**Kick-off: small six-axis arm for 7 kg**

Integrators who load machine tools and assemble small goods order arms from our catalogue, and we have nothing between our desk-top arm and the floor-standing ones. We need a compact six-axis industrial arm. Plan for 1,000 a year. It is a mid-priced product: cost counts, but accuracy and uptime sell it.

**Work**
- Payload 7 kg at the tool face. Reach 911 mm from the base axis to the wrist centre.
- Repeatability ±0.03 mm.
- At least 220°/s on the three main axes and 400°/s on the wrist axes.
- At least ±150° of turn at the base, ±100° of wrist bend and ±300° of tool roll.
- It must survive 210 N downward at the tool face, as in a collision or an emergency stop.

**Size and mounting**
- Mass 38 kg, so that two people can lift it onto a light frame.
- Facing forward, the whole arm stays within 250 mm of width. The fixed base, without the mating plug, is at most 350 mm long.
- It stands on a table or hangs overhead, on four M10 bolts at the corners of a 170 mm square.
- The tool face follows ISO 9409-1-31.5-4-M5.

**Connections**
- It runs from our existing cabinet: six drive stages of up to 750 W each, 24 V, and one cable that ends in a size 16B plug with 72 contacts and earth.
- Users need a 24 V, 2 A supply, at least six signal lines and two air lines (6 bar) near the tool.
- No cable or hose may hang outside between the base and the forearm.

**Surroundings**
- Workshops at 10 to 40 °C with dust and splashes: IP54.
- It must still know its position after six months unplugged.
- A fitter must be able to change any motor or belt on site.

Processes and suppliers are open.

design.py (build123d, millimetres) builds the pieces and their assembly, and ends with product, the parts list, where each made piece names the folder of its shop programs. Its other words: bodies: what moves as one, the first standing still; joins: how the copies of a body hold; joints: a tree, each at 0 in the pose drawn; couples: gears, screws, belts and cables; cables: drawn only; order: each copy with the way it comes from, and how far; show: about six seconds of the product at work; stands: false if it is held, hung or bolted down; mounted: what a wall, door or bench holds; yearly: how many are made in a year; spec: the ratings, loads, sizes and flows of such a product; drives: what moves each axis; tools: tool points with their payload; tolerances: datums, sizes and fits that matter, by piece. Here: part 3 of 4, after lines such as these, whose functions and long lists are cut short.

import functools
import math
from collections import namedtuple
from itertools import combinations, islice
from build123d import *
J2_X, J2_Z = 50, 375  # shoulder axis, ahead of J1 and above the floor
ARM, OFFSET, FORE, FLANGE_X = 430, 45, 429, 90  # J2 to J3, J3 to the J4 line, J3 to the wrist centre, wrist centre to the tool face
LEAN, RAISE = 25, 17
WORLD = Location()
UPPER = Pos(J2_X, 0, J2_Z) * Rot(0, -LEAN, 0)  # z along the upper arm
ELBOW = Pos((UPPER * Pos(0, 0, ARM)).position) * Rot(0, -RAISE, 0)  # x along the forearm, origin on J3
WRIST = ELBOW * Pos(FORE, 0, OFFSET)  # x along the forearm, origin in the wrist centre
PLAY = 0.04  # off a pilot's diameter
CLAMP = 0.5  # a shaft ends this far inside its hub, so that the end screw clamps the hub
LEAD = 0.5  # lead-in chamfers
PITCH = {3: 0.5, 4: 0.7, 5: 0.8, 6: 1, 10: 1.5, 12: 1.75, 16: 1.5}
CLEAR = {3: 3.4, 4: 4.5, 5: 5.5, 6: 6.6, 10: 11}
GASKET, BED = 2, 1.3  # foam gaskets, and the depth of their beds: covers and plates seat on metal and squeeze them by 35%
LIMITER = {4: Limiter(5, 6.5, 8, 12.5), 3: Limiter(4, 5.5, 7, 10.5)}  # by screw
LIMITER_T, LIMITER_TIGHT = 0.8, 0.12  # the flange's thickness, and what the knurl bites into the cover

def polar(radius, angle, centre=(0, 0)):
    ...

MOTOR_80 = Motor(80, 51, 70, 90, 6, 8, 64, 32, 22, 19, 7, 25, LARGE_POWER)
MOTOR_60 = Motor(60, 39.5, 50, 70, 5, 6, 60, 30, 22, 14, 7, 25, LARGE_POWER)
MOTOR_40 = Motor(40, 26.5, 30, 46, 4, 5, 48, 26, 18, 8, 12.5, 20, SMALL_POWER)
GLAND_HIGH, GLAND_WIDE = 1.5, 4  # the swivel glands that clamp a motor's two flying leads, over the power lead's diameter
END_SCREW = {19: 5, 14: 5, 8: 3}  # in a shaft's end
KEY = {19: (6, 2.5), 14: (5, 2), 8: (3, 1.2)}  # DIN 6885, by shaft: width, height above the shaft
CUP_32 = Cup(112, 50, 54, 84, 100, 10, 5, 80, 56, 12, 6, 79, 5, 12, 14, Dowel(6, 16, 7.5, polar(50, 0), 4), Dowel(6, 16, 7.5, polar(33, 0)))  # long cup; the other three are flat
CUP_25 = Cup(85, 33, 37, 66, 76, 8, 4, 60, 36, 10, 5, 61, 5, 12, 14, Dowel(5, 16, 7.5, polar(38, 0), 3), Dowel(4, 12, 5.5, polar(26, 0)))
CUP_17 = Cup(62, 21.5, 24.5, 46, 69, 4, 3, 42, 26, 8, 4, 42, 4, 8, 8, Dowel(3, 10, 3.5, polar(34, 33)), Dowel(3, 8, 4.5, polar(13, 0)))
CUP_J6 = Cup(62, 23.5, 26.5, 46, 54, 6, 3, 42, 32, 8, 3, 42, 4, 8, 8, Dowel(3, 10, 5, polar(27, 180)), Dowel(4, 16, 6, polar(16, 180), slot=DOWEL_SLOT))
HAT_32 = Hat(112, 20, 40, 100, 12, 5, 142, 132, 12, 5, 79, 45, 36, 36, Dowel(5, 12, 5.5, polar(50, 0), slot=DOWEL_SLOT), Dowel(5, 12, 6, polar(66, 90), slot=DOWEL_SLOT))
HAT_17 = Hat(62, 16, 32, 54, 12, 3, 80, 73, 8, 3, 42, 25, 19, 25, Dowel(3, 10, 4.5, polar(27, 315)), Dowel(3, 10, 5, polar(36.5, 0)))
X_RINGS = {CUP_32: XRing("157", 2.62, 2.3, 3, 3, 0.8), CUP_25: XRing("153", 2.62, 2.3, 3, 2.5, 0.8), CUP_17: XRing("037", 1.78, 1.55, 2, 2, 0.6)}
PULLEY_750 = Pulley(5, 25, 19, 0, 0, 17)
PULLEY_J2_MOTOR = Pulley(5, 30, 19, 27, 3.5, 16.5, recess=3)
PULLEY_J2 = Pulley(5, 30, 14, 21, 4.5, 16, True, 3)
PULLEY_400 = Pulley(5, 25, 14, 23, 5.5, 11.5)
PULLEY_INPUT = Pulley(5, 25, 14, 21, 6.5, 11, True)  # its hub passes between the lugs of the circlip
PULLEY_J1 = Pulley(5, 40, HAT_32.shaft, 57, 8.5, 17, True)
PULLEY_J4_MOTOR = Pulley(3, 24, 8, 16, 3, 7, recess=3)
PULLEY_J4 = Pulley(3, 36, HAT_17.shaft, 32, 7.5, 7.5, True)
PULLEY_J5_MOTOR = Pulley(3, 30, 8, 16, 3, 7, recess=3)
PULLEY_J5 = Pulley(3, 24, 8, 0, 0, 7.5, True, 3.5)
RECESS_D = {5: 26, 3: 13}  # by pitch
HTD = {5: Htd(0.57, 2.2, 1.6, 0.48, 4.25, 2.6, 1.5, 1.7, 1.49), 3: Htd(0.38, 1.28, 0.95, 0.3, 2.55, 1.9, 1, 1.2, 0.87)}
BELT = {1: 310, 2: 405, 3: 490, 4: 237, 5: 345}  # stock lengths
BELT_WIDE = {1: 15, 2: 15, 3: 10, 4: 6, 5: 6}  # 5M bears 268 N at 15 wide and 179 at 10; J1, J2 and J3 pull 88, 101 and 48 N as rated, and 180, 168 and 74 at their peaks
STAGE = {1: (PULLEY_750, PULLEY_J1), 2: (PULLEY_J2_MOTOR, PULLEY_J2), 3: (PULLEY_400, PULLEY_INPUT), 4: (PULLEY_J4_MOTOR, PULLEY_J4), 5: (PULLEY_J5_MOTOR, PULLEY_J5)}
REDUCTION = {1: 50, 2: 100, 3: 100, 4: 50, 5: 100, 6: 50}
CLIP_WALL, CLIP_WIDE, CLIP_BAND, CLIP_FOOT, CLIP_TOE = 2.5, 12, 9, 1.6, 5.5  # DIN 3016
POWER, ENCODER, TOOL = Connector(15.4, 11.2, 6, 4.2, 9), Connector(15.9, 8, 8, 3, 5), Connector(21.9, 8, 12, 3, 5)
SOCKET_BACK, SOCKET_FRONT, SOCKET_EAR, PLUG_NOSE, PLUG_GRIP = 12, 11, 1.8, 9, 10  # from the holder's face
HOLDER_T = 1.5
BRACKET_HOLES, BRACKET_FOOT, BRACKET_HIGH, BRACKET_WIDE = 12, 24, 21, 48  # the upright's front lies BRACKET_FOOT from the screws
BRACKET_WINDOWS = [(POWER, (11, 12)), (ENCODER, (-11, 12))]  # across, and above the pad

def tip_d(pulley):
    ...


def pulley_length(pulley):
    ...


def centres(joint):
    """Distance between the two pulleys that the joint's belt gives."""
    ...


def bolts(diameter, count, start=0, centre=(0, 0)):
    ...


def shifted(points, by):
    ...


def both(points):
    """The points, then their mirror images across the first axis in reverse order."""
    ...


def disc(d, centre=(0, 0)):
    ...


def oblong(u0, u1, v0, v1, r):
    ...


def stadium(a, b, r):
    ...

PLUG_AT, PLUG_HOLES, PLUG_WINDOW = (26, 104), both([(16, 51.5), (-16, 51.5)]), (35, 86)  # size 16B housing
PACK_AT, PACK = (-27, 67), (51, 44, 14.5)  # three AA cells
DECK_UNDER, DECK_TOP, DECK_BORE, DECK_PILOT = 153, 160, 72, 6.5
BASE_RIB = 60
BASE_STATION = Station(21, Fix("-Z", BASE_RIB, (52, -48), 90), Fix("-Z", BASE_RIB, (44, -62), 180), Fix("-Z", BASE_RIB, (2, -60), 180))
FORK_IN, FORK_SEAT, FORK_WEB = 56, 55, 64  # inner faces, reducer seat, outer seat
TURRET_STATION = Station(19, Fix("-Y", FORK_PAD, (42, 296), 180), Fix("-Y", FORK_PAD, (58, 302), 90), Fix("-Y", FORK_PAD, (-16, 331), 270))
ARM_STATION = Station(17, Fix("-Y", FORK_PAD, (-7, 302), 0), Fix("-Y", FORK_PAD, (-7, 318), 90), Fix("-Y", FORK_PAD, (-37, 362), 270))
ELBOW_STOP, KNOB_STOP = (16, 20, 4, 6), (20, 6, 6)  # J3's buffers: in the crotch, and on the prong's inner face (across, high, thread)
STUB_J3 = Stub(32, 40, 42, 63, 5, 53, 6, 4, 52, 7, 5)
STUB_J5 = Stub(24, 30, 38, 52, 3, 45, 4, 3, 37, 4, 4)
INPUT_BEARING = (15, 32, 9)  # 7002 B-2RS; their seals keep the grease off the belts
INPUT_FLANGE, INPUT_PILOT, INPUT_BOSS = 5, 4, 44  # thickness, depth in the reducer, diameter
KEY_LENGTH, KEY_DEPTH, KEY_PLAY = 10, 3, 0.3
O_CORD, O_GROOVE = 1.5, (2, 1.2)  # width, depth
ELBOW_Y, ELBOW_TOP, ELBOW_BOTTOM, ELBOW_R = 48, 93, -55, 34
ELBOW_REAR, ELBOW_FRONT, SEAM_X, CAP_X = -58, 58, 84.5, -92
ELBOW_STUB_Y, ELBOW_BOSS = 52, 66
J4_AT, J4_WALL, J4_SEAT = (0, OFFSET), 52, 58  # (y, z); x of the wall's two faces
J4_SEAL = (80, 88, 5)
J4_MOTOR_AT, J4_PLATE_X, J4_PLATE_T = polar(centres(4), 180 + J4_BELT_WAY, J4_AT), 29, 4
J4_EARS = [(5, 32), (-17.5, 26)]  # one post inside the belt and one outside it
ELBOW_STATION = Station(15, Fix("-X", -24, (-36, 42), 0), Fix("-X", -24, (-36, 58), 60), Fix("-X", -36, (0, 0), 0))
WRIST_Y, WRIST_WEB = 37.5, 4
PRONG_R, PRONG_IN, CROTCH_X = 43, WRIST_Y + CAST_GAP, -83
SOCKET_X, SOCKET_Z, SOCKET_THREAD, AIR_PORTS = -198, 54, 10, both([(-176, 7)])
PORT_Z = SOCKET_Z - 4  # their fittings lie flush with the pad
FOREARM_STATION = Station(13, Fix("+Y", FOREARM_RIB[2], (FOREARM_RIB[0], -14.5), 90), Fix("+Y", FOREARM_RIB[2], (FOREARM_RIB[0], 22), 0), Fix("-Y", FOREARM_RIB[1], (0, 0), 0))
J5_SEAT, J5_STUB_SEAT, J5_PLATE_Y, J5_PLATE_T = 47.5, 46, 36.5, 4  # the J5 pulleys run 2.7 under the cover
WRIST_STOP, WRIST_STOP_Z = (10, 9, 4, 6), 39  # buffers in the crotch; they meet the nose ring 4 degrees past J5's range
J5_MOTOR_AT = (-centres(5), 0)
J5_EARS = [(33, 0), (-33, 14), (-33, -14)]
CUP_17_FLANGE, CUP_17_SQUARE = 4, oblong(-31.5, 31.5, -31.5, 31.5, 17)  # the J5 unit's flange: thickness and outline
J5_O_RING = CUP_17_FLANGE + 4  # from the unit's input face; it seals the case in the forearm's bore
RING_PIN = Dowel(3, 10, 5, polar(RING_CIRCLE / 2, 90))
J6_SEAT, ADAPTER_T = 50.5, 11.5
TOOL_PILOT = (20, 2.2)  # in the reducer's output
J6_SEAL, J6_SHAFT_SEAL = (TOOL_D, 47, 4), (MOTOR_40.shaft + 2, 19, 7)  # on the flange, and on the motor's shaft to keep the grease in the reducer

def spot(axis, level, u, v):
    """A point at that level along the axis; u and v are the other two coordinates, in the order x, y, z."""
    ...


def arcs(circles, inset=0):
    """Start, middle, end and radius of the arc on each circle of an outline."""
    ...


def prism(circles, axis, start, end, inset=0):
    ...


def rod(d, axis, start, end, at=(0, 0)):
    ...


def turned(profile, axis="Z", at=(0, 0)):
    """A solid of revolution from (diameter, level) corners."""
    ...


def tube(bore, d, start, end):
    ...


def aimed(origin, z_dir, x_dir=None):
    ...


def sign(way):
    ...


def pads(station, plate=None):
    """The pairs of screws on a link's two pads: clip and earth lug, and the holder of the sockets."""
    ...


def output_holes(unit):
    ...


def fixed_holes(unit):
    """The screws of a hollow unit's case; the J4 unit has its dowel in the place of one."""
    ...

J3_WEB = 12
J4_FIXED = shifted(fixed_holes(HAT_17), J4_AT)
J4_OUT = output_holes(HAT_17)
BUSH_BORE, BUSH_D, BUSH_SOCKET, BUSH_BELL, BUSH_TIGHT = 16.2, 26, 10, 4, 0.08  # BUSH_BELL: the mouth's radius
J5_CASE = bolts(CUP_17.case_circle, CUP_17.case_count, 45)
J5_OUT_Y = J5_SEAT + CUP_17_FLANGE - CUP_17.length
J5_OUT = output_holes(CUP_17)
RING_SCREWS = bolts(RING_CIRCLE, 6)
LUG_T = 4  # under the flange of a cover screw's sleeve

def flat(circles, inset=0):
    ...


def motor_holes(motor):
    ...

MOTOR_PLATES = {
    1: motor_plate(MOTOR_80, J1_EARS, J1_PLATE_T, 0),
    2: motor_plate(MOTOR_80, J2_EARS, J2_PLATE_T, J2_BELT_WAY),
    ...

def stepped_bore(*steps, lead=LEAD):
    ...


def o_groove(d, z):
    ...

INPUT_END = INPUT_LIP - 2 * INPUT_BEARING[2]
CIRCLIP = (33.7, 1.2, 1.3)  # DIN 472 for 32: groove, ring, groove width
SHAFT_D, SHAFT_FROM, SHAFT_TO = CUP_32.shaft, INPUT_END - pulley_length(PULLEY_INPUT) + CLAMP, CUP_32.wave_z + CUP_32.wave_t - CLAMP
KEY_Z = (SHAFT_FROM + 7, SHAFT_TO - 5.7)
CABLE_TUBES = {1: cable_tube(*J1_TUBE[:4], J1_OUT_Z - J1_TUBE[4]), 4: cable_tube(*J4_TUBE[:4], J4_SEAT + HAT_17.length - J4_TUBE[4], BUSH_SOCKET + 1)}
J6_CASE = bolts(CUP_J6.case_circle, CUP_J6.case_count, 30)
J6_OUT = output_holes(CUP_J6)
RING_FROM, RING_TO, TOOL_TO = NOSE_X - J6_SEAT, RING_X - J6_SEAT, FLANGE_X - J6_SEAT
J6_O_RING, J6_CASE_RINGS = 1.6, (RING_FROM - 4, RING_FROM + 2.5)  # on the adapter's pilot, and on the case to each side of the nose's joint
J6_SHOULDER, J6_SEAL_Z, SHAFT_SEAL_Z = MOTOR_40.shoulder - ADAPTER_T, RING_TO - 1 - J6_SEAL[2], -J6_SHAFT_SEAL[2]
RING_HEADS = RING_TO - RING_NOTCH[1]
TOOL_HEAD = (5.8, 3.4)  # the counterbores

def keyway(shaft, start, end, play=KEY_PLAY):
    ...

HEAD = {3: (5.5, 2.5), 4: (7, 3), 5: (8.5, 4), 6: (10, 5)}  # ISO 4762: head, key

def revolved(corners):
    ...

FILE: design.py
def make_dowel(d, length):
    pressed = d + 0.01
    return revolved([(0, 0), (0.85 * d, 0), (pressed, 0.15 * d), (pressed, length - 0.15 * d), (0.85 * d, length), (0, length)])


def pull_thread(pin):
    return tapped([(0, 0)], pin.pull, 0, pin.d)


def make_pull_dowel(pin):
    with BuildPart() as piece:
        add(make_dowel(pin.d, pin.length))
        add(threads_cut(pull_thread(pin)), mode=Mode.SUBTRACT)
    return piece.part


def set_screw_threads(spec):
    """A hollow shaft's pulley has two set screws, at right angles."""
    ends = [[[*polar(d / 2, a), spec.hub / 2] for d in (spec.hub_d, spec.bore - 1)] for a in (0, 90) if spec.bore not in KEY]
    return [{"male": False, "d": spec.pitch, "pitch": PITCH[spec.pitch], "from": a, "to": b} for a, b in ends]


def make_pulley(spec):
    htd, tip, length = HTD[spec.pitch], tip_d(spec) / 2, pulley_length(spec)
    flange, teeth = (length - htd.rim_t, spec.hub) if spec.driven else (spec.hub, spec.hub + htd.rim_t)
    half = math.degrees(math.asin(htd.mouth / 2 / (tip - htd.tip)))
    groove = [(tip - htd.tip, -half, htd.tip), (tip - htd.depth + htd.bottom, 0, -htd.bottom), (tip - htd.tip, half, htd.tip)]
    with BuildPart() as piece:
        with BuildSketch(Plane.XY.offset(teeth)):
            add(flat([(*polar(radius, 360 * (k + 0.5) / spec.teeth + angle), r) for k in range(spec.teeth) for radius, angle, r in groove]))
        extrude(amount=spec.width)
        add(rod(round(2 * (tip + htd.rim)), "Z", flange, flange + htd.rim_t))
        if spec.hub:
            add(rod(spec.hub_d, "Z", 0, spec.hub))
        add(turned([(0, 0), *stepped_bore((spec.bore, 0, length), lead=0.3), (0, length)]), mode=Mode.SUBTRACT)
        if spec.bore in KEY:
            add(keyway(spec.bore, 0, length), mode=Mode.SUBTRACT)
        if spec.recess:
            add(rod(RECESS_D[spec.pitch], "Z", length - spec.recess, length), mode=Mode.SUBTRACT)
        for thread in set_screw_threads(spec):
            run = Vector(thread["to"]) - Vector(thread["from"])
            add(Solid.make_cylinder(thread["d"] / 2, run.length, Plane(thread["from"], z_dir=run)), mode=Mode.SUBTRACT)
    return piece.part


def raceway(bore, d, width, play):
    """The inner ring's outside with its groove; the balls and the seals are drawn as part of the outer ring"""
    land = bore + 0.32 * (d - bore) + play
    return [(land, 0.3 * width), (land - 0.12 * (d - bore), width / 2), (land, 0.7 * width)]


def make_inner_ring(bore, d, width):
    groove = raceway(bore, d, width, 0)
    return revolved([(bore, 0), (groove[0][0], 0), *groove, (groove[0][0], width), (bore, width)])


def make_outer_ring(bore, d, width):
    balls = raceway(bore, d, width, 0.1)
    shield, race = balls[0][0], bore + 0.7 * (d - bore)
    return revolved([(shield, 0.3), (race, 0.3), (race, 0), (d, 0), (d, width), (race, width), (race, width - 0.3), (shield, width - 0.3), *balls[::-1]])


def make_circlip():
    with BuildPart() as clip:
        with BuildSketch():
            Circle(CIRCLIP[0] / 2)
            with Locations((-0.6, 0)):
                Circle(14, mode=Mode.SUBTRACT)
            with Locations(*both([polar(CIRCLIP[0] / 2 - 2.75, 156)])):  # the lugs, 5.4 high
                Circle(2.65)
                Circle(1.25, mode=Mode.SUBTRACT)
            with Locations((-15, 0)):
                Rectangle(6, 6, mode=Mode.SUBTRACT)
        extrude(amount=CIRCLIP[1])
    return clip.part


def make_key():
    width, high = KEY[SHAFT_D]
    with BuildPart() as key:
        with BuildSketch(Plane.YZ.offset(SHAFT_D / 2 - KEY_DEPTH)):
            SlotOverall(KEY_LENGTH, width, rotation=90)
        extrude(amount=KEY_DEPTH + high)
    return key.part


def make_buffer(d, high, stud, length):
    return revolved([(0, -length), (stud, -length), (stud, 0), (d, 0), (d, high - 1), (d - 2, high), (0, high)])


def make_knob_stop():
    d, high, thread = KNOB_STOP
    return revolved([(thread, 0), (d, 0), (d, high - 0.5), (d - 1, high), (thread, high)])


def tapped(points, d, start, end):
    return [{"male": False, "d": d, "pitch": PITCH[d], "from": [*p, start], "to": [*p, end]} for p in points]


def stud(d, length):
    return [{"male": True, "d": d, "pitch": PITCH[d], "from": [0, 0, 0], "to": [0, 0, -length]}]


def threads_cut(threads):
    return [rod(t["d"], "Z", t["from"][2], t["to"][2], t["from"][:2]) for t in threads]


# ---------------------------------------------------------------- Servo motors: the flange's face is z = 0, the shaft points to +z, the glands to +x
def motor_body(motor, start, end):
    with BuildPart() as body:
        with BuildSketch(Plane.XY.offset(start)):
            Rectangle(motor.frame, motor.frame)
            Circle(motor.corner, mode=Mode.INTERSECT)
            with PolarLocations(motor.circle / 2 + 3, 4, 45):
                SlotCenterToCenter(6, HEAD[motor.screw][0] + 1, mode=Mode.SUBTRACT)
        extrude(amount=end - start)
    return body.part


def gland_at(motor, encoder):
    """Where the power lead or the encoder's lead crosses its gland's axis."""
    z = -motor.stator - (motor.brake + motor.encoder / 2 if encoder else motor.brake / 2)
    return (motor.frame + motor.lead + GLAND_HIGH) / 2, (motor.lead + GLAND_WIDE - 0.5) / 2 * (-1 if encoder else 1), z


def motor_gland(motor, encoder):
    d, top = motor.lead + GLAND_WIDE, motor.frame / 2 + motor.lead + GLAND_HIGH
    return turned([(0, 0.35 * motor.frame), (d, 0.35 * motor.frame), (d, top - 0.7), (d - 1.4, top), (0, top)], "X", gland_at(motor, encoder)[1:])


def make_stator(motor):
    with BuildPart() as stator:
        with BuildSketch():
            Rectangle(motor.frame, motor.frame)
            Circle(motor.corner, mode=Mode.INTERSECT)
            with Locations(*motor_holes(motor)):
                Circle(CLEAR[motor.screw] / 2, mode=Mode.SUBTRACT)
        extrude(amount=-motor.flange)
        add(motor_body(motor, -motor.stator, -motor.flange))
        add(turned([(0, 0), (motor.pilot - PLAY, 0), (motor.pilot - PLAY, 2.2), (motor.pilot - 0.6, 2.5), (0, 2.5)]))
        add([rod(motor.shaft + 2.1, "Z", -motor.stator, 3), rod(motor.frame / 2 + 0.6, "Z", 4 - motor.stator, -motor.flange - 2)], mode=Mode.SUBTRACT)
    return stator.part


def make_brake(motor):
    with BuildPart() as brake:
        add(motor_body(motor, -motor.stator - motor.brake, -motor.stator))
        add(motor_gland(motor, False))
        add([rod(motor.shaft + 2.1, "Z", -200, 0), rod(0.6 * motor.frame + 1, "Z", -motor.stator - 8.2, -motor.stator - 4.8)], mode=Mode.SUBTRACT)
    return brake.part


def make_encoder(motor):
    start = -motor.stator - motor.brake
    with BuildPart() as encoder:
        add(turned([(0, start), (0.88 * motor.frame, start), (0.88 * motor.frame, start - motor.encoder + 2), (0.88 * motor.frame - 4, start - motor.encoder), (0, start - motor.encoder)]))
        add(motor_gland(motor, True))
        add(rod(motor.frame / 2 + 2, "Z", start - 9, start), mode=Mode.SUBTRACT)
    return encoder.part


def shaft_thread(shaft, end):
    return tapped([(0, 0)], END_SCREW[shaft], end, end - 2.2 * END_SCREW[shaft])


def make_rotor(motor):
    """Shaft, magnets, brake disc and code disc, with the key in its seat."""
    d, magnets, back = motor.shaft + 2, motor.frame / 2, -motor.stator - motor.brake
    with BuildPart() as rotor:
        add(turned([(0, back - 7), (magnets, back - 7), (magnets, back - 5), (d, back - 5), (d, -motor.stator - 8), (0.6 * motor.frame, -motor.stator - 8), (0.6 * motor.frame, -motor.stator - 5), (d, -motor.stator - 5),
                    (d, 4.05 - motor.stator), (magnets, 4.05 - motor.stator), (magnets, -motor.flange - 2.05), (d, -motor.flange - 2.05), (d, motor.shoulder),
                    (motor.shaft - 0.02, motor.shoulder), (motor.shaft - 0.02, motor.reach - 0.4), (motor.shaft - 0.8, motor.reach), (0, motor.reach)]))
        add(keyway(motor.shaft, motor.shoulder + 1, motor.reach - 1, 0))
        add(threads_cut(shaft_thread(motor.shaft, motor.reach)), mode=Mode.SUBTRACT)
    return rotor.part


# ---------------------------------------------------------------- Strain-wave units without their teeth
def cup_threads(cup):
    """Tapped holes of the case and of the output."""
    case = tapped(bolts(cup.case_circle, cup.case_count, 180 / cup.case_count), cup.case_screw, 0, 13) if cup.shaft == SHAFT_D else []
    return case, tapped(output_holes(cup), cup.out_screw, cup.length, cup.length - min(2.5 * cup.out_screw, cup.length - bearing_from(cup) - 0.5))


def dowel_socket(pin, face, way):
    d, radial = pin.d + 0.03, math.degrees(math.atan2(pin.at[1], pin.at[0]))
    mouth = stadium(*[polar(s * pin.slot, radial, pin.at) for s in (-1, 1)], d / 2) if pin.slot else disc(d, pin.at)
    return prism(mouth, "Z", face, face + way * (pin.proud + 1))


def rollers(d, start, end, play):
    """The V-track of a crossed-roller bearing."""
    middle = (start + end) / 2
    return [(d + play, start), (d + play, middle - 2 - play / 2), (d + 4 + 2 * play, middle), (d + play, middle + 2 + play / 2), (d + play, end)]


def bearing_from(cup):
    return cup.case - (10 if cup.shaft == SHAFT_D else 6)


def case_groove(cup, z):
    d, z0, z1 = o_groove(cup.d, z)
    return tube(d, d + 6, z0, z1)


def make_cup_case(cup):
    """Circular spline and the output bearing's outer ring."""
    teeth = cup.wave_z + cup.wave_t
    with BuildPart() as case:
        add(turned([(cup.mouth, 0), (cup.d - PLAY, 0), (cup.d - PLAY, cup.case - LEAD), (cup.d - 2 * LEAD, cup.case), *rollers(cup.out_d, bearing_from(cup), cup.case, 0.1)[::-1],
                    (cup.wave + 3.5, bearing_from(cup)), (cup.wave + 3.5, teeth), (cup.wave + 1.8, teeth), (cup.wave + 1.8, cup.wave_z - 0.2), (cup.mouth, cup.wave_z - 0.2)]))
        if cup is CUP_17:
            with BuildSketch():
                add(flat(CUP_17_SQUARE))
                Circle(cup.mouth / 2, mode=Mode.SUBTRACT)
                with Locations(*J5_CASE):
                    Circle(CLEAR[3] / 2, mode=Mode.SUBTRACT)
            extrude(amount=CUP_17_FLANGE)
            add(tube(cup.shaft + 2.1, cup.mouth, 0, cup.wave_z - 0.05))
            add(dowel_socket(cup.case_pin, CUP_17_FLANGE, -1), mode=Mode.SUBTRACT)
            add(case_groove(cup, J5_O_RING), mode=Mode.SUBTRACT)
        elif cup is CUP_J6:
            add([rod(CLEAR[3], "Z", 0, cup.case, p) for p in J6_CASE] + [dowel_socket(cup.case_pin, cup.case, -1)], mode=Mode.SUBTRACT)
            add([case_groove(cup, z) for z in J6_CASE_RINGS], mode=Mode.SUBTRACT)
        else:
            add(threads_cut(cup_threads(cup)[0]) + [dowel_socket(cup.case_pin, 0, 1)], mode=Mode.SUBTRACT)
    return case.part


def make_cup_output(cup):
    """Flexspline cup, the bearing's inner ring and the output flange."""
    start, floor = bearing_from(cup), bearing_from(cup) - 2.5
    recess = 22 if cup.shaft == SHAFT_D else 14
    with BuildPart() as output:
        add(turned([(0, floor + 3), (recess, floor + 3), (recess, floor), (cup.wave + 0.1, floor), (cup.wave + 0.1, cup.wave_z), (cup.wave + 1.6, cup.wave_z), (cup.wave + 1.6, start - 0.5), (cup.out_d - PLAY, start - 0.5),
                    *rollers(cup.out_d - PLAY, start, cup.length - LEAD, 0)[:1], *rollers(cup.out_d - PLAY, start, cup.case, 0)[1:4], (cup.out_d - PLAY, cup.length - LEAD), (cup.out_d - 2 * LEAD, cup.length), (0, cup.length)]))
        add(threads_cut(cup_threads(cup)[1]) + [dowel_socket(cup.out_pin, cup.length, -1)], mode=Mode.SUBTRACT)
        if cup is CUP_J6:
            add(rod(TOOL_PILOT[0], "Z", cup.length - TOOL_PILOT[1] - 0.3, cup.length), mode=Mode.SUBTRACT)
    return output.part


J5_SHOULDER = -0.5  # of the J5 unit's own input shaft
J5_SHAFT_END = J5_SHOULDER - pulley_length(PULLEY_J5) + PULLEY_J5.recess + CLAMP
J5_SHAFT_THREAD = tapped([(0, 0)], 3, J5_SHAFT_END, J5_SHAFT_END + 7)


def make_cup_wave(cup):
    """Wave generator with its thin ball bearing; the J5 unit's has a keyed shaft."""
    z0, z1 = cup.wave_z, cup.wave_z + cup.wave_t
    with BuildPart() as wave:
        add(turned([(0, z0), (cup.wave, z0), (cup.wave, z1 - 0.8), (cup.wave - 1.6, z1), (0, z1)]))
        add(tube(cup.wave * 0.8, cup.wave * 0.9, z0, z0 + 1.5), mode=Mode.SUBTRACT)
        if cup is CUP_17:
            add([rod(cup.shaft + 2, "Z", J5_SHOULDER, z0), rod(cup.shaft - 0.02, "Z", J5_SHAFT_END, J5_SHOULDER), keyway(cup.shaft, J5_SHAFT_END + 0.3, J5_SHOULDER - 0.2, 0)])
            add(threads_cut(J5_SHAFT_THREAD), mode=Mode.SUBTRACT)
        else:
            if cup is CUP_J6:
                add(rod(14, "Z", J6_SHOULDER, z0))
            add([rod(cup.shaft, "Z", 0, z1), keyway(cup.shaft, 0, z1)], mode=Mode.SUBTRACT)
    return wave.part


def hat_threads(unit):
    return tapped(fixed_holes(unit), unit.fixed_screw, 0, 2.4 * unit.fixed_screw)


def make_hat_case(unit):
    """Circular spline, input cover and the output bearing's inner ring."""
    d, top = unit.d - PLAY, unit.length - 6.5
    with BuildPart() as case:
        add(turned([(unit.shaft + 0.1, 0), (d - 2 * LEAD, 0), (d, LEAD), *rollers(d, unit.neck, top, 0), (unit.wave + 3.5, top), (unit.wave + 3.5, 15), (unit.wave + 1.8, 15), (unit.wave + 1.8, 5), (unit.shaft + 0.1, 5)]))
        add(threads_cut(hat_threads(unit)) + [dowel_socket(unit.case_pin, 0, 1)], mode=Mode.SUBTRACT)
    return case.part


def make_hat_output(unit):
    """Flexspline hat, the bearing's outer ring and the output cover."""
    d, top, brim = unit.out_d - PLAY, unit.length - 6.5, unit.length - 6
    with BuildPart() as output:
        add(turned([*rollers(unit.d, unit.neck, top, 0.1)[:4], (unit.d + 0.1, brim), (unit.wave + 1.6, brim), (unit.wave + 1.6, 6), (unit.wave + 0.1, 6), (unit.wave + 0.1, brim), (unit.shaft + 0.1, brim), (unit.shaft + 0.1, unit.length),
                    (d - 2 * LEAD, unit.length), (d, unit.length - LEAD), (d, unit.neck + 1), (d - 1, unit.neck)]))
        add([rod(CLEAR[unit.out_screw], "Z", 0, unit.length, p) for p in output_holes(unit)] + [dowel_socket(unit.out_pin, unit.length, -1)], mode=Mode.SUBTRACT)
    return output.part


def make_hat_wave(unit):
    """Hollow input shaft with the wave generator, and two flats for the pulley."""
    d, brim = unit.shaft - 0.02, unit.length - 6.05
    with BuildPart() as wave:
        add(turned([(unit.bore, -unit.tail), (d - 0.8, -unit.tail), (d, 0.4 - unit.tail), (d, 5.05), (d + 6, 5.05), (d + 6, 6.5), (unit.wave, 6.5), (unit.wave, 15), (d + 6, 15), (d + 6, brim), (d, brim), (d, unit.length - 0.5), (unit.bore, unit.length - 0.5)]))
        with PolarLocations(unit.shaft / 2 - 0.5, 2, 0, 180):
            with Locations((0, 0, -unit.tail)):
                Box(2, 20, 8, align=(Align.MIN, Align.CENTER, Align.MIN), mode=Mode.SUBTRACT)
    return wave.part


def make_belt(joint):
    """The motor's pulley is at the origin and the other on +x; teeth are drawn on the free spans."""
    small, large = STAGE[joint]
    htd = HTD[small.pitch]
    band = [(0, 0, tip_d(small) / 2 + 0.02), (centres(joint), 0, tip_d(large) / 2 + 0.02)]
    bends = arcs(band)
    with BuildPart() as belt:
        with BuildSketch():
            add(flat(band, -htd.back))
            add(flat(band), mode=Mode.SUBTRACT)
            for a, b in ((Vector(bends[0][2]), Vector(bends[1][0])), (Vector(bends[1][2]), Vector(bends[0][0]))):
                steps = [k * small.pitch for k in range(3, int((b - a).length / small.pitch) - 2)]
                with Locations(*[a + (b - a).normalized() * s for s in steps]):
                    Circle(htd.tooth)
        extrude(amount=BELT_WIDE[joint])
    return belt.part


# ---------------------------------------------------------------- Sockets and the battery: the panel's face is z = 0
def make_main_connector():
    with BuildPart() as housing:
        with BuildSketch():
            RectangleRounded(43, 113, 5)
            with Locations(*PLUG_HOLES):
                Circle(CLEAR[4] / 2, mode=Mode.SUBTRACT)
        extrude(amount=4)
        with BuildSketch():
            RectangleRounded(43, 93, 4)
        extrude(amount=27)
        with BuildSketch(Plane.XY.offset(27)):
            RectangleRounded(37, 87, 2)
        extrude(amount=-12, mode=Mode.SUBTRACT)
        with BuildSketch(Plane.XY.offset(-14)):
            RectangleRounded(PLUG_WINDOW[0] - 1, PLUG_WINDOW[1] - 2, 2)
        extrude(amount=39)
        with BuildSketch(Plane.XY.offset(25)):
            with GridLocations(5, 6.5, 6, 12):
                Circle(1.2)
        extrude(amount=-6, mode=Mode.SUBTRACT)
    return housing.part


def make_signal_socket():
    return revolved([(0, -SOCKET_THREAD), (16, -SOCKET_THREAD), (16, 0), (25, 0), (25, 3), (22, 3), (22, 6), (24, 6), (24, 18), (22, 19), (0, 19)])


AIR_THREAD, AIR_BARB = 7, 13  # from the panel's face
LUG_END = (14, 0, 1.9)  # of an earth lug's barrel
SPLICE_D, SPLICE_LONG = 3.6, 6  # a crimp sleeve on the earth lead, with its shrink tube


def make_air_fitting():
    barb = [(1.8, -AIR_BARB), (2.4, -AIR_BARB), (3.2, 3 - AIR_BARB), (2.6, 3 - AIR_BARB), (2.6, -AIR_THREAD)]
    return revolved([*barb, (5, -AIR_THREAD), (5, 0), (9, 0), (9, 3), (6, 3), (6, 4), (4, 4), (4, 1), (1.8, 1)])


def make_earth_lug(d):
    with BuildPart() as lug:
        with BuildSketch():
            Circle(d)
            Rectangle(10, 3, align=(Align.MIN, Align.CENTER))
            Circle(d / 2 + 0.15, mode=Mode.SUBTRACT)
        extrude(amount=1)
        add(rod(3.6, "X", 8, LUG_END[0], LUG_END[1:]))
    return lug.part


def clip_middle(bundle):
    return bundle / 2 + CLIP_WALL + CLIP_TOE, 0, bundle / 2 + CLIP_WALL


def make_clip(bundle):
    """Steel band and rubber liner as one, drawn shut; the screw is at the origin and the bundle runs along y."""
    x, _, z = clip_middle(bundle)
    with BuildPart() as clip:
        with BuildSketch():
            Circle(CLIP_BAND / 2)
            Rectangle(x, CLIP_BAND, align=(Align.MIN, Align.CENTER))
            Circle(CLEAR[4] / 2, mode=Mode.SUBTRACT)
        extrude(amount=CLIP_FOOT)
        with BuildSketch(Plane.XZ):
            with Locations((x, z + 0.1)):
                Circle(z)
                Circle(bundle / 2, mode=Mode.SUBTRACT)
        extrude(amount=CLIP_WIDE / 2, both=True)
    return clip.part


def keyed_nose(connector, play):
    """The plug's nose: one cut corner keys it."""
    u, v = connector.wide / 2 - 1 - play, connector.high / 2 - 1 - play
    return Face(Wire.make_polygon([(u, -v), (u, v), (-u, v), (-u, 2 - v), (2 - u, -v)]))


def make_socket(connector):
    """z = 0 is its holder's front. It snaps in from behind by two ears; the slot in its roof takes the plug's latch."""
    half, ear = connector.wide / 2, connector.wide / 2 + SOCKET_EAR
    with BuildPart() as socket:
        with BuildSketch(Plane.XY.offset(-SOCKET_BACK)):
            RectangleRounded(connector.wide, connector.high, 0.4)
        extrude(amount=SOCKET_BACK + SOCKET_FRONT)
        with BuildSketch(Plane.XY.offset(-HOLDER_T)):
            Rectangle(2 * ear + 2.4, 5)
        extrude(amount=-1.5)
        with BuildSketch(Plane.XZ):
            Polygon((half, 10), (half, 8.8), (ear - 0.8, 8.8), (ear - 0.8, 0.3 - HOLDER_T), (ear, 0.3 - HOLDER_T), (ear, 0), (ear + 0.7, 0), (ear + 0.7, 0.5), (ear, 3), (ear, 9.5), (ear - 0.5, 10), align=None)
            mirror(about=Plane.YZ)
        extrude(amount=2, both=True)
        with BuildSketch(Plane.XY.offset(SOCKET_FRONT)):
            add(keyed_nose(connector, 0))
        extrude(amount=-PLUG_NOSE - 0.3, mode=Mode.SUBTRACT)
        add(prism(oblong(-2, 2, SOCKET_FRONT - 6.2, SOCKET_FRONT - 3, 0), "Y", 0, connector.high), mode=Mode.SUBTRACT)
    return socket.part


def make_plug(connector):
    """In its socket's frame, latched."""
    roof, back = connector.high / 2, SOCKET_FRONT + PLUG_GRIP
    with BuildPart() as plug:
        with BuildSketch(Plane.XY.offset(SOCKET_FRONT)):
            add(keyed_nose(connector, 0.05))
        extrude(amount=-PLUG_NOSE)
        with BuildSketch(Plane.XY.offset(SOCKET_FRONT)):
            RectangleRounded(connector.wide - 1, connector.high - 1, 0.4)
        extrude(amount=PLUG_GRIP)
        with BuildSketch(Plane.YZ):
            Polygon((roof - 1, back - 2), (roof - 1, back - 4), (roof + 0.1, back - 4), (roof + 0.1, SOCKET_FRONT - 3.05), (roof - 0.6, SOCKET_FRONT - 3.05), (roof - 0.6, SOCKET_FRONT - 3.7),
                    (roof + 0.3, SOCKET_FRONT - 6), (roof + 1, SOCKET_FRONT - 6), (roof + 1, back - 2), align=None)
        extrude(amount=1.7, both=True)
    return plug.part


def make_battery_pack():
    with BuildPart() as pack:
        with BuildSketch(Plane.YZ):
            with Locations((0, PACK[2] / 2)):
                SlotOverall(PACK[1], PACK[2])
        extrude(amount=PACK[0] / 2, both=True)
    return pack.part


# ================================================================ The parts list
PIECES, PLACES, JOINS, JOINTS, COUPLES, DRIVES, ORDER, MOTORS, SOCKETS = {}, {}, [], [], [], [], [], {}, {}
BODIES = {link: [] for link in ("base", "turret", "arm", "elbow", "forearm", "wrist", "flange")}


def made(material, finish, *names):
    PIECES.update({name: {"folder": name.lower().replace(" ", "_"), "material": material, "finish": finish} for name in names})


def bought(name, sold_as, **more):
    PIECES[name] = {"bought": sold_as, **more}
    return name


made("aluminium A356", "white paint", "Base", "Turret", "Upper arm", "Elbow housing", "Forearm", "Wrist body")  # heat treated to T6 before they are machined
made("PC-ABS", "white plastic", "Left shoulder cover", "Right shoulder cover", "Left arm cover", "Right arm cover", "Forearm cover", "Elbow cap")
made("foam", "black rubber", "Shoulder gasket", "Arm gasket", "Forearm gasket", "Cap gasket", "Panel gasket", "Floor gasket")  # closed-cell EPDM with an adhesive back
made("mild steel S235", "zinc steel", *[f"J{joint} motor plate" for joint in MOTOR_PLATES])
made("aluminium 6061-T6", "white paint", "Bottom plate", "Connector plate")
made("steel DC01", "zinc steel", "Plug bracket", "Elbow plug plate", "Forearm plug plate", "Battery strap")
made("aluminium 6061-T6", "aluminium", "J2 input housing", "J3 input housing", "J4 cable tube", "J6 adapter")
made("stainless steel 420", "steel", "J1 seal sleeve")
made("steel C45", "steel", "Input shaft")
made("steel C45", "blackened steel", "J2 stub", "J3 stub", "J5 stub", "Nose ring", "Tool flange")
made("acetal (POM)", "white plastic", "J1 cable tube", "J4 cable bush")
made("FR4", "green plastic", "Battery board")
made("mild steel S235", "white paint", "J1 stop")

# Cap screws are of class 12.9 and button screws of 10.9, tightened to 4, 5, 8 and 11 kN for M3 to M6. By friction alone (0.15) the outputs of J2, J3, J5 and J6 then hold 550, 215, 78 and 77 N m.
# Cover screws are tightened to 1 kN (M3, 0.6 N m) and 1.5 kN (M4, 1.2 N m) only: their sleeves then bear on the castings with 90 and 110 MPa, and the plastic carries none of it. Those of clips, lugs and sockets, and those tapped into the connector plate, take 2 kN.
# M3 button screws take 2 kN in the ends of shafts, and 0.8 kN on the battery board.
# Threads in metal take medium thread locker, which also seals the tapped holes that run through a wall. Cover screws have a nylon patch in its place, and earth screws go in dry.
SCREW_KINDS = {"Cap": ("ISO4762", "zinc steel"), "Button": ("ISO7380", "zinc steel"), "Set": ("ISO4026", "blackened steel"),
               "Black cap": ("ISO4762", "blackened steel"), "Black button": ("ISO7380", "blackened steel")}
MOTOR_WATTS = {MOTOR_80: 750, MOTOR_60: 400, MOTOR_40: 100}
MOTOR_GRAMS = {MOTOR_80: (1500, 650, 150, 600), MOTOR_60: (800, 350, 90, 260), MOTOR_40: (300, 150, 50, 100)}  # stator, brake, encoder, rotor
UNIT_KIND = {HAT_32: "size 32 hollow", CUP_32: "size 32 long cup", CUP_25: "size 25 flat cup", HAT_17: "size 17 hollow", CUP_17: "size 17 flat cup, oil filled", CUP_J6: "size 17 flat cup"}
UNIT_GRAMS = {HAT_32: (1200, 1700, 600), CUP_32: (1550, 850, 350), CUP_25: (660, 360, 180), HAT_17: (280, 390, 130), CUP_17: (250, 130, 80), CUP_J6: (230, 150, 80)}  # case, output, wave generator
# The reducers bear, as average and repeated peak in N m and at the input in rpm: J1 108, 216, 4800; J2 216, 333, 4800; J3 75, 110, 5600; J4 26, 34, 7300; J5 27, 37, 10000; J6 18, 23, 7300.
# Ratings lie within these, and within the motor's torque (2.4, 1.27 and 0.32 N m, three times that at peak) through gearing of 75% efficiency.
RATINGS = {1: (105, 215, 300), 2: (180, 300, 255), 3: (72, 110, 320), 4: (17, 34, 450), 5: (18, 35, 450), 6: (9, 18, 720)}  # rated and peak N m, degrees a second
J3_DRAWN = RAISE - LEAN
RANGES = {1: (-170, 170), 2: (-135 - LEAN, 100 - LEAN), 3: (-75 - J3_DRAWN, 200 - J3_DRAWN), 4: (-190, 190), 5: (-120, 120), 6: (-360, 360)}


# ================================================================ Placing copies, and the steps that bring them in
def numbers(vector):
    return [round(c, 5) for c in vector]


def point(place, *at):
    return (place * Pos(*at)).position


def heading(place, *way):
    return point(place, *way) - place.position


def facing(frame, way, level, at=(0, 0)):
    """A place whose z axis points the given way, and whose x axis lies along the first of the other two."""
    return frame * aimed(spot(way[1], level, *at), spot(way[1], sign(way), 0, 0), spot(way[1], 0, 1, 0))

def put(body, piece, *places):
    known = PLACES.setdefault(piece, [])
    names = [f"{piece}-{len(known) + k + 1}" for k in range(len(places))]
    known.extend(places)
    BODIES.setdefault(body, []).extend(names)
    return names


def step(names, place, travel):
    """The copies come in along the place's z axis, from below if the travel is negative."""
    return {"put": names, "from": numbers(heading(place, 0, 0, math.copysign(1, travel))), "travel": abs(travel)}


def fit(body, piece, place, travel, pressed=None):
    names = put(body, piece, place)
    if pressed:
        JOINS.append([names[0], pressed, "press"])
    return step(names, place, travel)


def start(body, piece, place):
    return {"put": put(body, piece, place)}


def group(name, steps):
    ORDER.append({"group": name, "steps": steps})
    return ["@" + name]


def screw_name(kind, d, length):
    standard, finish = SCREW_KINDS[kind]
    return bought(f"{kind} screw M{d}x{length}", f"{standard} M{d}x{length}", finish=finish)


def screws(body, kind, d, length, frame, way, level, points=((0, 0),)):
    places = [facing(frame, way, level, p[:2]) for p in points]
    return step(put(body, screw_name(kind, d, length), *places), places[0], length + 1)


def hinge(name, on, moves, place, **more):
    JOINTS.append({"name": name, "type": "hinge", "on": on, "moves": moves, "at": numbers(place.position), "axis": numbers(heading(place, 0, 0, 1)), **more})


def link_pair(joint):
    return list(BODIES)[joint - 1:joint + 1]


def lip_seal(body, sizes, place, travel, housing):
    return fit(body, bought("Seal {}x{}x{}".format(*sizes), "radial shaft seal {} x {} x {} NBR".format(*sizes), material="rubber NBR", finish="black rubber"), place, travel, housing)


def o_ring(body, bore, place, travel=6):
    return fit(body, bought(f"O ring {bore:.0f}", f"ORING {bore:g}x{O_CORD}"), place, travel)


def groove_d(seat):
    return seat - 2 * O_GROOVE[1]


def bearing(number, inner_body, outer_body, place, travel, housing, shaft=None, **more):
    """The outer ring is pressed into the housing. The inner ring is pressed on an input shaft, and slides on a stub."""
    sold_as = f"angular contact ball bearing {number} B-2RS, 40 degrees, matched back to back without clearance" if shaft else f"thin-section ball bearing {number}-2RS"
    more.update(finish="steel", material="steel")  # all have rubber seals
    inner = put(inner_body, bought(f"Bearing {number} inner ring", sold_as, **more), place)
    outer = put(outer_body, bought(f"Bearing {number} outer ring", sold_as, **more), place)
    JOINS.extend([ring[0], seat, "press"] for ring, seat in ((inner, shaft), (outer, housing)) if seat)
    return step(inner + outer, place, travel)


def buffer(body, name, sizes, place):
    d, high, screw, length = sizes
    return fit(body, bought(name, f"polyurethane buffer {d} x {high} with M{screw} stud", finish="white plastic", grams=round(d * d * high / 600 + 2), threads=stud(screw, length)), place, length + 1)


def servo(joint, motor, place):
    """The four parts of the joint's motor, its rotor's hinge and its drive."""
    watts, body, names = MOTOR_WATTS[motor], link_pair(joint)[0], []
    sold_as = f"AC servo motor {watts} W 220 V, {motor.frame} frame, with 24 V brake, 17-bit absolute encoder and flying leads of sleeved single cores in clamping glands"
    for part, finish, grams in zip(("stator", "brake", "encoder", "rotor"), ("black paint", "black paint", "black plastic", "steel"), MOTOR_GRAMS[motor]):
        more = {"threads": shaft_thread(motor.shaft, motor.reach)} if part == "rotor" else {}
        names += put(f"J{joint} rotor" if more else body, bought(f"Motor {watts} W {part}", sold_as, finish=finish, grams=grams, **more), place)
    hinge(f"J{joint} rotor", body, f"J{joint} rotor", place)
    rated, peak, speed = RATINGS[joint]
    DRIVES.append({"joint": f"J{joint}", "by": [names[0], names[3]], "rated": rated, "peak": peak, "speed": speed, "brake": True})
    MOTORS[joint] = motor, place
    return names


def dowel(body, link, pin, face):
    """face: the mouth of the link's hole, with z pointing out of it. A pull dowel comes from behind."""
    size, place = f"{pin.d}x{pin.length}", face * Pos(0, 0, pin.proud - pin.length)
    if pin.pull:
        name = bought(f"Pull dowel {size}", f"pull dowel DIN 7979 D {size}, hardened, with M{pin.pull} thread and air flat", finish="steel", material="steel", threads=pull_thread(pin))
        return fit(body, name, place, -pin.length - 1, link)
    return fit(body, bought(f"Dowel {size}", f"ISO2338 {size}"), place, pin.length + 1, link)


def case_dowel(joint, link, unit, place, level=0):
    """level: of the case's seat in the reducer's frame; the link lies beyond it if that isn't the input face."""
    return dowel(link_pair(joint)[0], link, unit.case_pin, facing(place, "-Z" if level else "+Z", level, unit.case_pin.at))


def output_dowel(joint, link, unit, place):
    return dowel(link_pair(joint)[1], link, unit.out_pin, facing(place, "-Z", unit.length, unit.out_pin.at))


def x_ring(joint, cup, hub, face):
    ring = X_RINGS[cup]
    name = bought(f"J{joint} X ring", f"X-ring AS568-{ring.dash} NBR, cord {ring.cord}", material="rubber NBR", finish="black rubber")
    return fit(link_pair(joint)[1], name, facing(hub, "+Y", face - ring.land - ring.wide / 2), 8)


def reducer(joint, unit, threads, fixed, moving=None, wave=None):
    """Case, output and wave generator of the joint's reducer, and the hinge of its input."""
    on, moves = link_pair(joint)
    drive = "J6 rotor" if joint == 6 else f"J{joint} input"
    sold_as = f"strain wave reducer unit, {UNIT_KIND[unit]}, ratio {REDUCTION[joint]}, with sealed crossed-roller bearing"
    parts = zip(("reducer case", "reducer output", "wave generator"), (on, moves, drive), (fixed, moving or fixed, wave or fixed), UNIT_GRAMS[unit], (*threads, [], []))
    names = [put(body, bought(f"J{joint} {part}", sold_as, finish="steel", material="steel", grams=grams, threads=holes), place)[0] for part, body, place, grams, holes in parts]
    if joint != 6:
        hinge(drive, on, drive, fixed)
    COUPLES.append({"follows": drive, "drive": f"J{joint}", "ratio": -REDUCTION[joint], "between": [names[2], names[1]], "unit": True})
    return names


PULLEY_NAMES = {PULLEY_750: "Large motor pulley", PULLEY_400: "Medium motor pulley", PULLEY_INPUT: "Medium pulley", PULLEY_J1: "J1 pulley",
                PULLEY_J2_MOTOR: "J2 motor pulley", PULLEY_J2: "J2 pulley",
                PULLEY_J4_MOTOR: "J4 motor pulley", PULLEY_J4: "J4 pulley", PULLEY_J5_MOTOR: "J5 motor pulley", PULLEY_J5: "Small pulley"}
END_WASHERS = {"End washer M5": (5.3, 20, 2), "Pulley washer M5": (5.3, 25, 2), "End washer M3": (3.2, 12, 1.5)}
SLOT_WASHERS = {4: (4.3, 8, 1), 5: (5.3, 10, 1)}  # by screw
WHEELS = {}


def washer(name, sizes):
    return bought(name, "hardened washer {} x {} x {}, 45 HRC".format(*sizes), finish="zinc steel", material="steel")


def slot_screws(body, d, length, frame, way, level, points):
    """The washers and the screws in a motor plate's slots."""
    places, sizes = [facing(frame, way, level, p) for p in points], SLOT_WASHERS[d]
    return [step(put(body, washer(f"Slot washer M{d}", sizes), *places), places[0], 5), screws(body, "Cap", d, length, frame, way, level + sign(way) * sizes[2], points)]


def end_washer(body, name, place, level, length=None):
    sizes = END_WASHERS[name]
    d = int(sizes[0])
    return [fit(body, washer(name, sizes), place * Pos(0, 0, level), 5),
            screws(body, "Button", d, length or 2 * d, place, "+Z", level + sizes[2])]


def wheel(body, spec, place):
    """A pulley, and on a keyed shaft the washer and screw that clamp it against its shoulder."""
    keyed, length = spec.bore in KEY, pulley_length(spec)
    sold_as = f"HTD timing pulley {spec.teeth}-{spec.pitch}M, hobbed and hard anodised, one flange, bore {spec.bore} H7 with {'keyway' if keyed else 'two tapped holes'}"
    placed = fit(body, bought(PULLEY_NAMES[spec], sold_as, finish="aluminium", material="aluminium 6061-T6", threads=set_screw_threads(spec)), place, length * (1 if keyed else -1))
    WHEELS[body] = (placed["put"][0], spec, place)
    return [placed, *end_washer(body, "Pulley washer M5" if spec.pitch == 5 else "End washer M3", place, length - spec.recess)] if keyed else [placed]


def hollow_wheel(joint, unit, place, length):
    """The pulley on a hollow unit's input shaft, with a set screw on each flat."""
    body, spec, seat = f"J{joint} input", STAGE[joint][1], place * Pos(0, 0, -unit.tail)
    return [*wheel(body, spec, seat), *[screws(body, "Set", spec.pitch, length, seat, way, unit.shaft / 2 - 0.5 + length, [(0, spec.hub / 2)]) for way in ("+X", "+Y")]]


def motor_group(joint, motor, place, plate_place):
    """The motor on its plate, with its pulley."""
    body, length = link_pair(joint)[0], 2 * math.ceil((motor.flange + MOTOR_PLATES[joint].thickness) / 2)
    return [start(body, f"J{joint} motor plate", plate_place), step(servo(joint, motor, place), place, -motor.reach - 1),
            screws(body, "Cap", motor.screw, length, place, "-Z", -motor.flange, motor_holes(motor)),
            *wheel(f"J{joint} rotor", STAGE[joint][0], place * Pos(0, 0, motor.shoulder))]


def belt(joint):
    """It goes on the first of its pulleys, and the other slides into its loop with the motor pushed up in its slots.
    The motor's plate is then drawn back with a spring balance, and the tension is checked by the span's note through the opening of the link's cover."""
    (driver, spec, place), (driven, _, far) = WHEELS[f"J{joint} rotor"], WHEELS[f"J{joint} input"]
    htd, up, span = HTD[spec.pitch], heading(place, 0, 0, 1), far.position - place.position
    seat = aimed(point(place, 0, 0, spec.hub + htd.rim_t + 0.25), up, span - up * span.dot(up))
    names = put(link_pair(joint)[0], bought(f"J{joint} belt", f"HTD timing belt {BELT[joint]}-{spec.pitch}M-{BELT_WIDE[joint]}", material="rubber CR", finish="black rubber"), seat)
    COUPLES.append({"follows": f"J{joint} rotor", "drive": f"J{joint} input", "between": [driver, driven], "belt": names[0]})
    return step(names, seat, {1: -40, 4: -25}.get(joint, BELT_WIDE[joint] + 8))


def far_bearing(joint, spec, number, grams, frame, face, hub):
    """The support bearing and its seal, in the moving link's hub."""
    on, moves = link_pair(joint)
    mouth = facing(frame, "+Y", -face)
    return [bearing(number, on, moves, mouth * Pos(0, 0, spec.seal), -spec.seal - spec.width - 1, hub, grams=grams / 2),
            lip_seal(moves, (spec.seat, spec.outer, spec.seal), mouth, -spec.seal - 1, hub)]


def far_stub(joint, spec, frame, seat, length):
    body = link_pair(joint)[0]
    return [fit(body, f"J{joint} stub", facing(frame, "+Y", -seat), -45),
            screws(body, "Cap", spec.screw, length, frame, "-Y", -seat - spec.flange_t, bolts(spec.circle, spec.count, 45 * (spec.count == 4)))]


def hub_joint(joint, link, cup, fork, hub, face, screw, web):
    """The reducer in the hub of J2 or J3."""
    place, turned_place = facing(fork, "-Y", FORK_SEAT), facing(hub, "-Y", FORK_SEAT)
    case, output, _ = reducer(joint, cup, cup_threads(cup), place, turned_place)
    return [output_dowel(joint, link, cup, turned_place), x_ring(joint, cup, hub, face),
            step([case, output], place, -cup.length - 1), screws(link_pair(joint)[1], *screw, hub, "-Y", web, output_holes(cup))]


def fork_joint(joint, link, cup, stub_spec, fork, motor, motor_at, ears):
    """What goes into the fork of J2 or J3 once the hub is between its sides."""
    body, drive, place = link_pair(joint)[0], f"J{joint} input", facing(fork, "-Y", FORK_SEAT)
    housing, shaft = f"J{joint} input housing", f"Input shaft-{joint - 1}"
    key = bought("Key 5x5x10", "parallel key DIN 6885 A 5 x 5 x 10", finish="steel", material="steel")
    clip = bought("Circlip 32", "circlip DIN 472 32 x 1.2", finish="blackened steel", material="spring steel", flexible=True)
    cartridge = group(f"J{joint} input cartridge", [
        start(drive, "Input shaft", place),
        *[bearing(7002, drive, body, place * Pos(0, 0, z), -38, f"{housing}-1", shaft) for z in (INPUT_END + INPUT_BEARING[2], INPUT_END)],
        fit(body, housing, place, 38),
        fit(body, clip, place * Pos(0, 0, INPUT_END - CIRCLIP[1]), -20),
        o_ring(body, groove_d(cup.mouth), place * Pos(0, 0, INPUT_PILOT / 2)),
        step(put(drive, key, *[place * Pos(0, 0, z) for z in KEY_Z]), facing(place, "+X", 0), 4),
        step([f"J{joint} wave generator-1"], place, cup.wave_t + 1),
        *end_washer(drive, "End washer M5", place, SHAFT_TO + CLAMP)])
    thickness = MOTOR_PLATES[joint].thickness
    motor_place = facing(fork, "+Y", FORK_WEB, motor_at) * Rot(0, 0, 180)
    drive_set = group(f"J{joint} motor", motor_group(joint, motor, motor_place, facing(fork, "-Y", FORK_WEB + thickness, motor_at)))
    driven = wheel(drive, STAGE[joint][1], facing(fork, "+Y", FORK_SEAT - INPUT_END))
    return [*far_stub(joint, stub_spec, fork, FORK_WEB, 12), case_dowel(joint, link, cup, place),
            step(cartridge, place, -50), screws(body, "Cap", cup.case_screw, 25, fork, "+Y", FORK_WEB + INPUT_FLANGE, bolts(cup.case_circle, cup.case_count, 180 / cup.case_count)),
            step(drive_set, motor_place, 145), *slot_screws(body, 5, 2 * thickness + 4, fork, "+Y", FORK_WEB + thickness, shifted(ears, motor_at)),
            belt(joint), *driven]


def fixed(frame, fix):
    """The place of what a screw holds on a pad: z points off the pad, x the way that the thing points."""
    axis = fix.way[1]
    return frame * aimed(spot(axis, fix.level, *fix.at), spot(axis, sign(fix.way), 0, 0), spot(axis, 0, *polar(1, fix.toward)))


def clipped(body, bundle, place, length=8):
    name = bought(f"Harness clip {bundle}", f"P-clip DIN 3016 {bundle} x {CLIP_BAND}, steel band with EPDM liner", finish="black rubber", grams=round(2 + bundle / 3))
    return [fit(body, name, place, 80), screws(body, "Cap", 4, length, place, "+Z", CLIP_FOOT)]


def earth_lug(d):
    return bought(f"Earth lug M{d}", f"toothed ring terminal M{d} for 1.5 mm2", finish="tin", material="brass")


CONNECTOR_NAMES = {POWER: "Power", ENCODER: "Encoder", TOOL: "Tool"}


def harness_station(body, station, holder="Plug bracket", plate=None):
    """The harness is threaded as crimped leads, which then click into the sockets. It is clipped with each axis at mid travel, and the motor's flying leads are plugged in last."""
    frame, (way, level, *_) = FRAMES[body], station.plugs
    out, lug = fixed(frame, station.plugs), fixed(frame, station.earth)
    if plate:
        faces = [(kind, facing(frame, way, level + sign(way) * HOLDER_T, at)) for kind, at in plate[1]]
        seat = facing(frame, "+X", level - HOLDER_T) if way == "-X" else out
    else:
        faces, seat = [(kind, facing(out, "+X", BRACKET_FOOT, at)) for kind, at in BRACKET_WINDOWS], out
    steps, plugged = [start(body, holder, seat)], []
    for kind, face in faces:
        sold_as = f"{kind.poles}-pole, pitch {kind.pitch:g}, 600 V {kind.amps} A, keyed and latching"
        steps.append(fit(body, bought(f"{CONNECTOR_NAMES[kind]} socket", "panel-mount crimp socket " + sold_as, finish="white plastic", material="PA6"), face, -SOCKET_FRONT - 3))
        plugged.append(fit(body, bought(f"{CONNECTOR_NAMES[kind]} plug", "crimp plug " + sold_as, finish="black plastic", material="PA6"), face, PLUG_NOSE + 1))
        JOINS.extend([[steps[-1]["put"][0], steps[0]["put"][0], "snap"], [plugged[-1]["put"][0], steps[-1]["put"][0], "snap"]])
    holder_in = step(group(f"{body} sockets", steps), out, 80)
    if body == "base":  # the bracket and the outer plug go in round the rim of the floor's opening
        holder_in = {"put": holder_in["put"], "path": [[0, 0, -18], [8, 8, 0], [0, 0, -BASE_RIB]]}
        plugged = [{"put": plugged[1]["put"], "path": [[-PLUG_NOSE - 1, 0, 0], [0, 22, 0], [0, 0, -BASE_RIB]]}, plugged[0]]
    SOCKETS[body] = [face for _, face in faces]
    return [holder_in, screws(body, "Cap", 4, 8, frame, way, level + sign(way) * HOLDER_T, pads(station, plate)[1][1]),
            *clipped(body, station.bundle, fixed(frame, station.clip)), fit(body, earth_lug(4), lug, 80), screws(body, "Cap", 4, 8, lug, "+Z", 1), *plugged]


def covered(body, frame, cover, name, seal, side=1, turn=WORLD):
    """A gasket, a cover with its steel sleeves, and its screws; side -1 is the mirror image of the cover's own side."""
    axis, s = cover.way[1], sign(cover.way) * side
    way, rim = "+-"[s < 0] + axis, cover.rim * side
    out, middle = facing(frame, way, rim), rim + s * BED / 2
    flat_place = facing(frame, "+X" if axis == "X" else "-Y", middle) * Pos(0, 0, -GASKET / 2)
    sleeve = bought(f"Cover sleeve M{cover.size}", "knurled, flanged compression limiter {1} x {2} x {0}, flange {3}".format(LUG_T, *LIMITER[cover.size]), finish="zinc steel", material="steel")
    shell, sleeves = put(body, name, frame * turn), put(body, sleeve, *[facing(frame, way, rim, p[:2]) for p in cover.screws])
    JOINS.extend([copy, shell[0], "press"] for copy in sleeves)
    return [step(put(body, seal, flat_place), out, 15), step(shell, out, 25), step(sleeves, out, 30),
            screws(body, "Cap", cover.size, 2 * cover.size + 4, frame, way, rim + s * (LUG_T + LIMITER_T), cover.screws)]


# ================================================================ The axes
FRAMES = {"base": WORLD, "turret": WORLD, "arm": UPPER, "elbow": ELBOW, "forearm": WRIST, "wrist": WRIST}
STATIONS = {"base": BASE_STATION, "turret": TURRET_STATION, "arm": ARM_STATION, "elbow": ELBOW_STATION, "forearm": FOREARM_STATION}
J2_FORK, J3_FORK = Pos(J2_X, 0, J2_Z), UPPER * Pos(0, 0, ARM)
J1_UNIT, J4_UNIT = Pos(0, 0, DECK_TOP), facing(ELBOW, "+X", J4_SEAT, J4_AT)
J5_UNIT, J6_UNIT = facing(WRIST, "-Y", J5_SEAT + CUP_17_FLANGE), facing(WRIST, "+X", J6_SEAT)
for number, axis_place in enumerate((J1_UNIT, facing(J2_FORK, "-Y", 0), facing(J3_FORK, "-Y", 0), J4_UNIT, facing(WRIST, "-Y", 0), J6_UNIT), 1):
    hinge(f"J{number}", *link_pair(number), axis_place, range=list(RANGES[number]))


# ---------------------------------------------------------------- J6: motor, reducer and flange as one module
def j6_module():
    keyed = J6_UNIT * Rot(0, 0, 180)
    motor_place = keyed * Pos(0, 0, -ADAPTER_T)
    case, output, wave = reducer(6, CUP_J6, cup_threads(CUP_J6), J6_UNIT, wave=keyed)
    ring = group("nose ring", [start("wrist", "Nose ring", J6_UNIT), lip_seal("wrist", J6_SEAL, J6_UNIT * Pos(0, 0, J6_SEAL_Z), -14, "Nose ring-1"),
                               case_dowel(6, "Nose ring-1", CUP_J6, J6_UNIT, CUP_J6.case)])
    flange = group("tool flange", [start("flange", "Tool flange", J6_UNIT), output_dowel(6, "Tool flange-1", CUP_J6, J6_UNIT)])
    return group("J6 module", [
        start("wrist", "J6 adapter", J6_UNIT), o_ring("wrist", groove_d(CUP_J6.mouth), J6_UNIT * Pos(0, 0, J6_O_RING)),
        lip_seal("wrist", J6_SHAFT_SEAL, J6_UNIT * Pos(0, 0, SHAFT_SEAL_Z), 12, "J6 adapter-1"),
        step(servo(6, MOTOR_40, motor_place), motor_place, -22), screws("wrist", "Cap", 4, 12, motor_place, "-Z", -MOTOR_40.flange, motor_holes(MOTOR_40)),
        step([wave], keyed, 10), *end_washer("J6 rotor", "End washer M3", keyed, CUP_J6.wave_z + CUP_J6.wave_t, 10),
        step([case, output], J6_UNIT, 18), *[o_ring("wrist", groove_d(CUP_J6.d), J6_UNIT * Pos(0, 0, z), 14) for z in J6_CASE_RINGS],
        step(ring, J6_UNIT, 15), screws("wrist", "Cap", 3, 40, J6_UNIT, "-Z", -ADAPTER_T, J6_CASE),
        step(flange, J6_UNIT, 14), screws("flange", "Black cap", 3, 16, J6_UNIT, "+Z", TOOL_TO - TOOL_HEAD[1], J6_OUT)])


# ---------------------------------------------------------------- Forearm with the wrist, J5 and the J4 reducer
J4_TUBE_PLACE = J4_UNIT * Pos(0, 0, HAT_17.length)


def cable_bush(way, end):
    return fit("forearm", "J4 cable bush", facing(J4_TUBE_PLACE, way, CABLE_TUBES[4].outside[end][1]), BUSH_SOCKET + 1, "J4 cable tube-1")


def forearm_group():
    motor_place = facing(WRIST, "+Y", J5_PLATE_Y, J5_MOTOR_AT) * Rot(0, 0, -90)
    motor = group("J5 motor", motor_group(5, MOTOR_40, motor_place, facing(WRIST, "-Y", J5_PLATE_Y + J5_PLATE_T, J5_MOTOR_AT)))
    socket = bought("Signal socket", "12-pole circular socket 24 V 2 A, M16 x 1.5, with cap", finish="white plastic", grams=35, threads=stud(16, SOCKET_THREAD))
    pad = facing(WRIST, "+Z", SOCKET_Z)
    driven = wheel("J5 input", PULLEY_J5, facing(J5_UNIT, "-Z", J5_SHOULDER))
    wrist = group("wrist", [start("wrist", "Wrist body", WRIST), output_dowel(5, "Wrist body-1", CUP_17, J5_UNIT), x_ring(5, CUP_17, WRIST, WRIST_Y),
                            dowel("wrist", "Wrist body-1", RING_PIN, J6_UNIT * Pos(*RING_PIN.at, RING_FROM))])
    unit = group("J5 reducer", [{"put": reducer(5, CUP_17, (*cup_threads(CUP_17), J5_SHAFT_THREAD), J5_UNIT)}, o_ring("forearm", groove_d(CUP_17.d), J5_UNIT * Pos(0, 0, J5_O_RING), 18)])
    cable_way = group("J4 cable tube", [start("forearm", "J4 cable tube", J4_TUBE_PLACE), cable_bush("+Z", -1)])
    return group("forearm", [
        start("forearm", "Forearm", WRIST), case_dowel(5, "Forearm-1", CUP_17, J5_UNIT, CUP_17_FLANGE), output_dowel(4, "Forearm-1", HAT_17, J4_UNIT),
        *[buffer("forearm", "Wrist buffer", WRIST_STOP, facing(WRIST, "+X", CROTCH_X, (0, s * WRIST_STOP_Z))) for s in (1, -1)], step(wrist, J6_UNIT, 120),
        step(unit, J5_UNIT, -30),
        screws("forearm", "Cap", 3, 10, J5_UNIT, "-Z", 0, J5_CASE), screws("wrist", "Button", 4, 10, WRIST, "-Y", J5_OUT_Y - WRIST_WEB, J5_OUT),
        *far_bearing(5, STUB_J5, 6706, 7, WRIST, WRIST_Y, "Wrist body-1"), *far_stub(5, STUB_J5, WRIST, J5_STUB_SEAT, 8),
        step(j6_module(), J6_UNIT, 128), screws("wrist", "Black cap", 3, 16, J6_UNIT, "+Z", RING_HEADS, RING_SCREWS),  # its leads are drawn out through the stub as it goes in
        step(motor, motor_place, 110), *slot_screws("forearm", 4, 12, WRIST, "+Y", J5_PLATE_Y + J5_PLATE_T, shifted(J5_EARS, J5_MOTOR_AT)),
        belt(5), *driven,
        fit("forearm", socket, pad * Pos(SOCKET_X, 0), 15), step(put("forearm", AIR_FITTING, *[WRIST * Pos(*p, PORT_Z) for p in AIR_PORTS]), pad, AIR_BARB + 5),
        step(cable_way, J4_UNIT, -25), step(reducer(4, HAT_17, [hat_threads(HAT_17)], J4_UNIT), J4_UNIT, -71),
        screws("forearm", "Cap", 3, 25, J4_UNIT, "-Z", HAT_17.neck, J4_OUT), *hollow_wheel(4, HAT_17, J4_UNIT, 4), cable_bush("-Z", 0)])


# ---------------------------------------------------------------- Elbow housing with the forearm, the J3 reducer and the J4 motor
def elbow_group():
    forearm, flange = forearm_group(), J4_PLATE_X - J4_PLATE_T
    motor_place = facing(ELBOW, "+X", flange, J4_MOTOR_AT) * Rot(0, 0, 90)
    motor = group("J4 motor", motor_group(4, MOTOR_40, motor_place, facing(ELBOW, "-X", J4_PLATE_X, J4_MOTOR_AT) * Rot(0, 0, 180)))
    return group("elbow", [
        start("elbow", "Elbow housing", ELBOW), lip_seal("elbow", J4_SEAL, facing(ELBOW, "-X", SEAM_X, J4_AT), -6, "Elbow housing-1"),
        case_dowel(4, "Elbow housing-1", HAT_17, J4_UNIT), step(forearm, J4_UNIT, 60), screws("elbow", "Cap", 3, 12, ELBOW, "-X", J4_WALL, J4_FIXED),
        *hub_joint(3, "Elbow housing-1", CUP_25, J3_FORK, ELBOW, ELBOW_Y, ("Button", 5, 16), J3_WEB), *far_bearing(3, STUB_J3, 6808, 33, ELBOW, ELBOW_STUB_Y, "Elbow housing-1"),
        belt(4), step(motor, motor_place, -112), *slot_screws("elbow", 4, 12, ELBOW, "-X", flange, shifted(J4_EARS, J4_MOTOR_AT))])
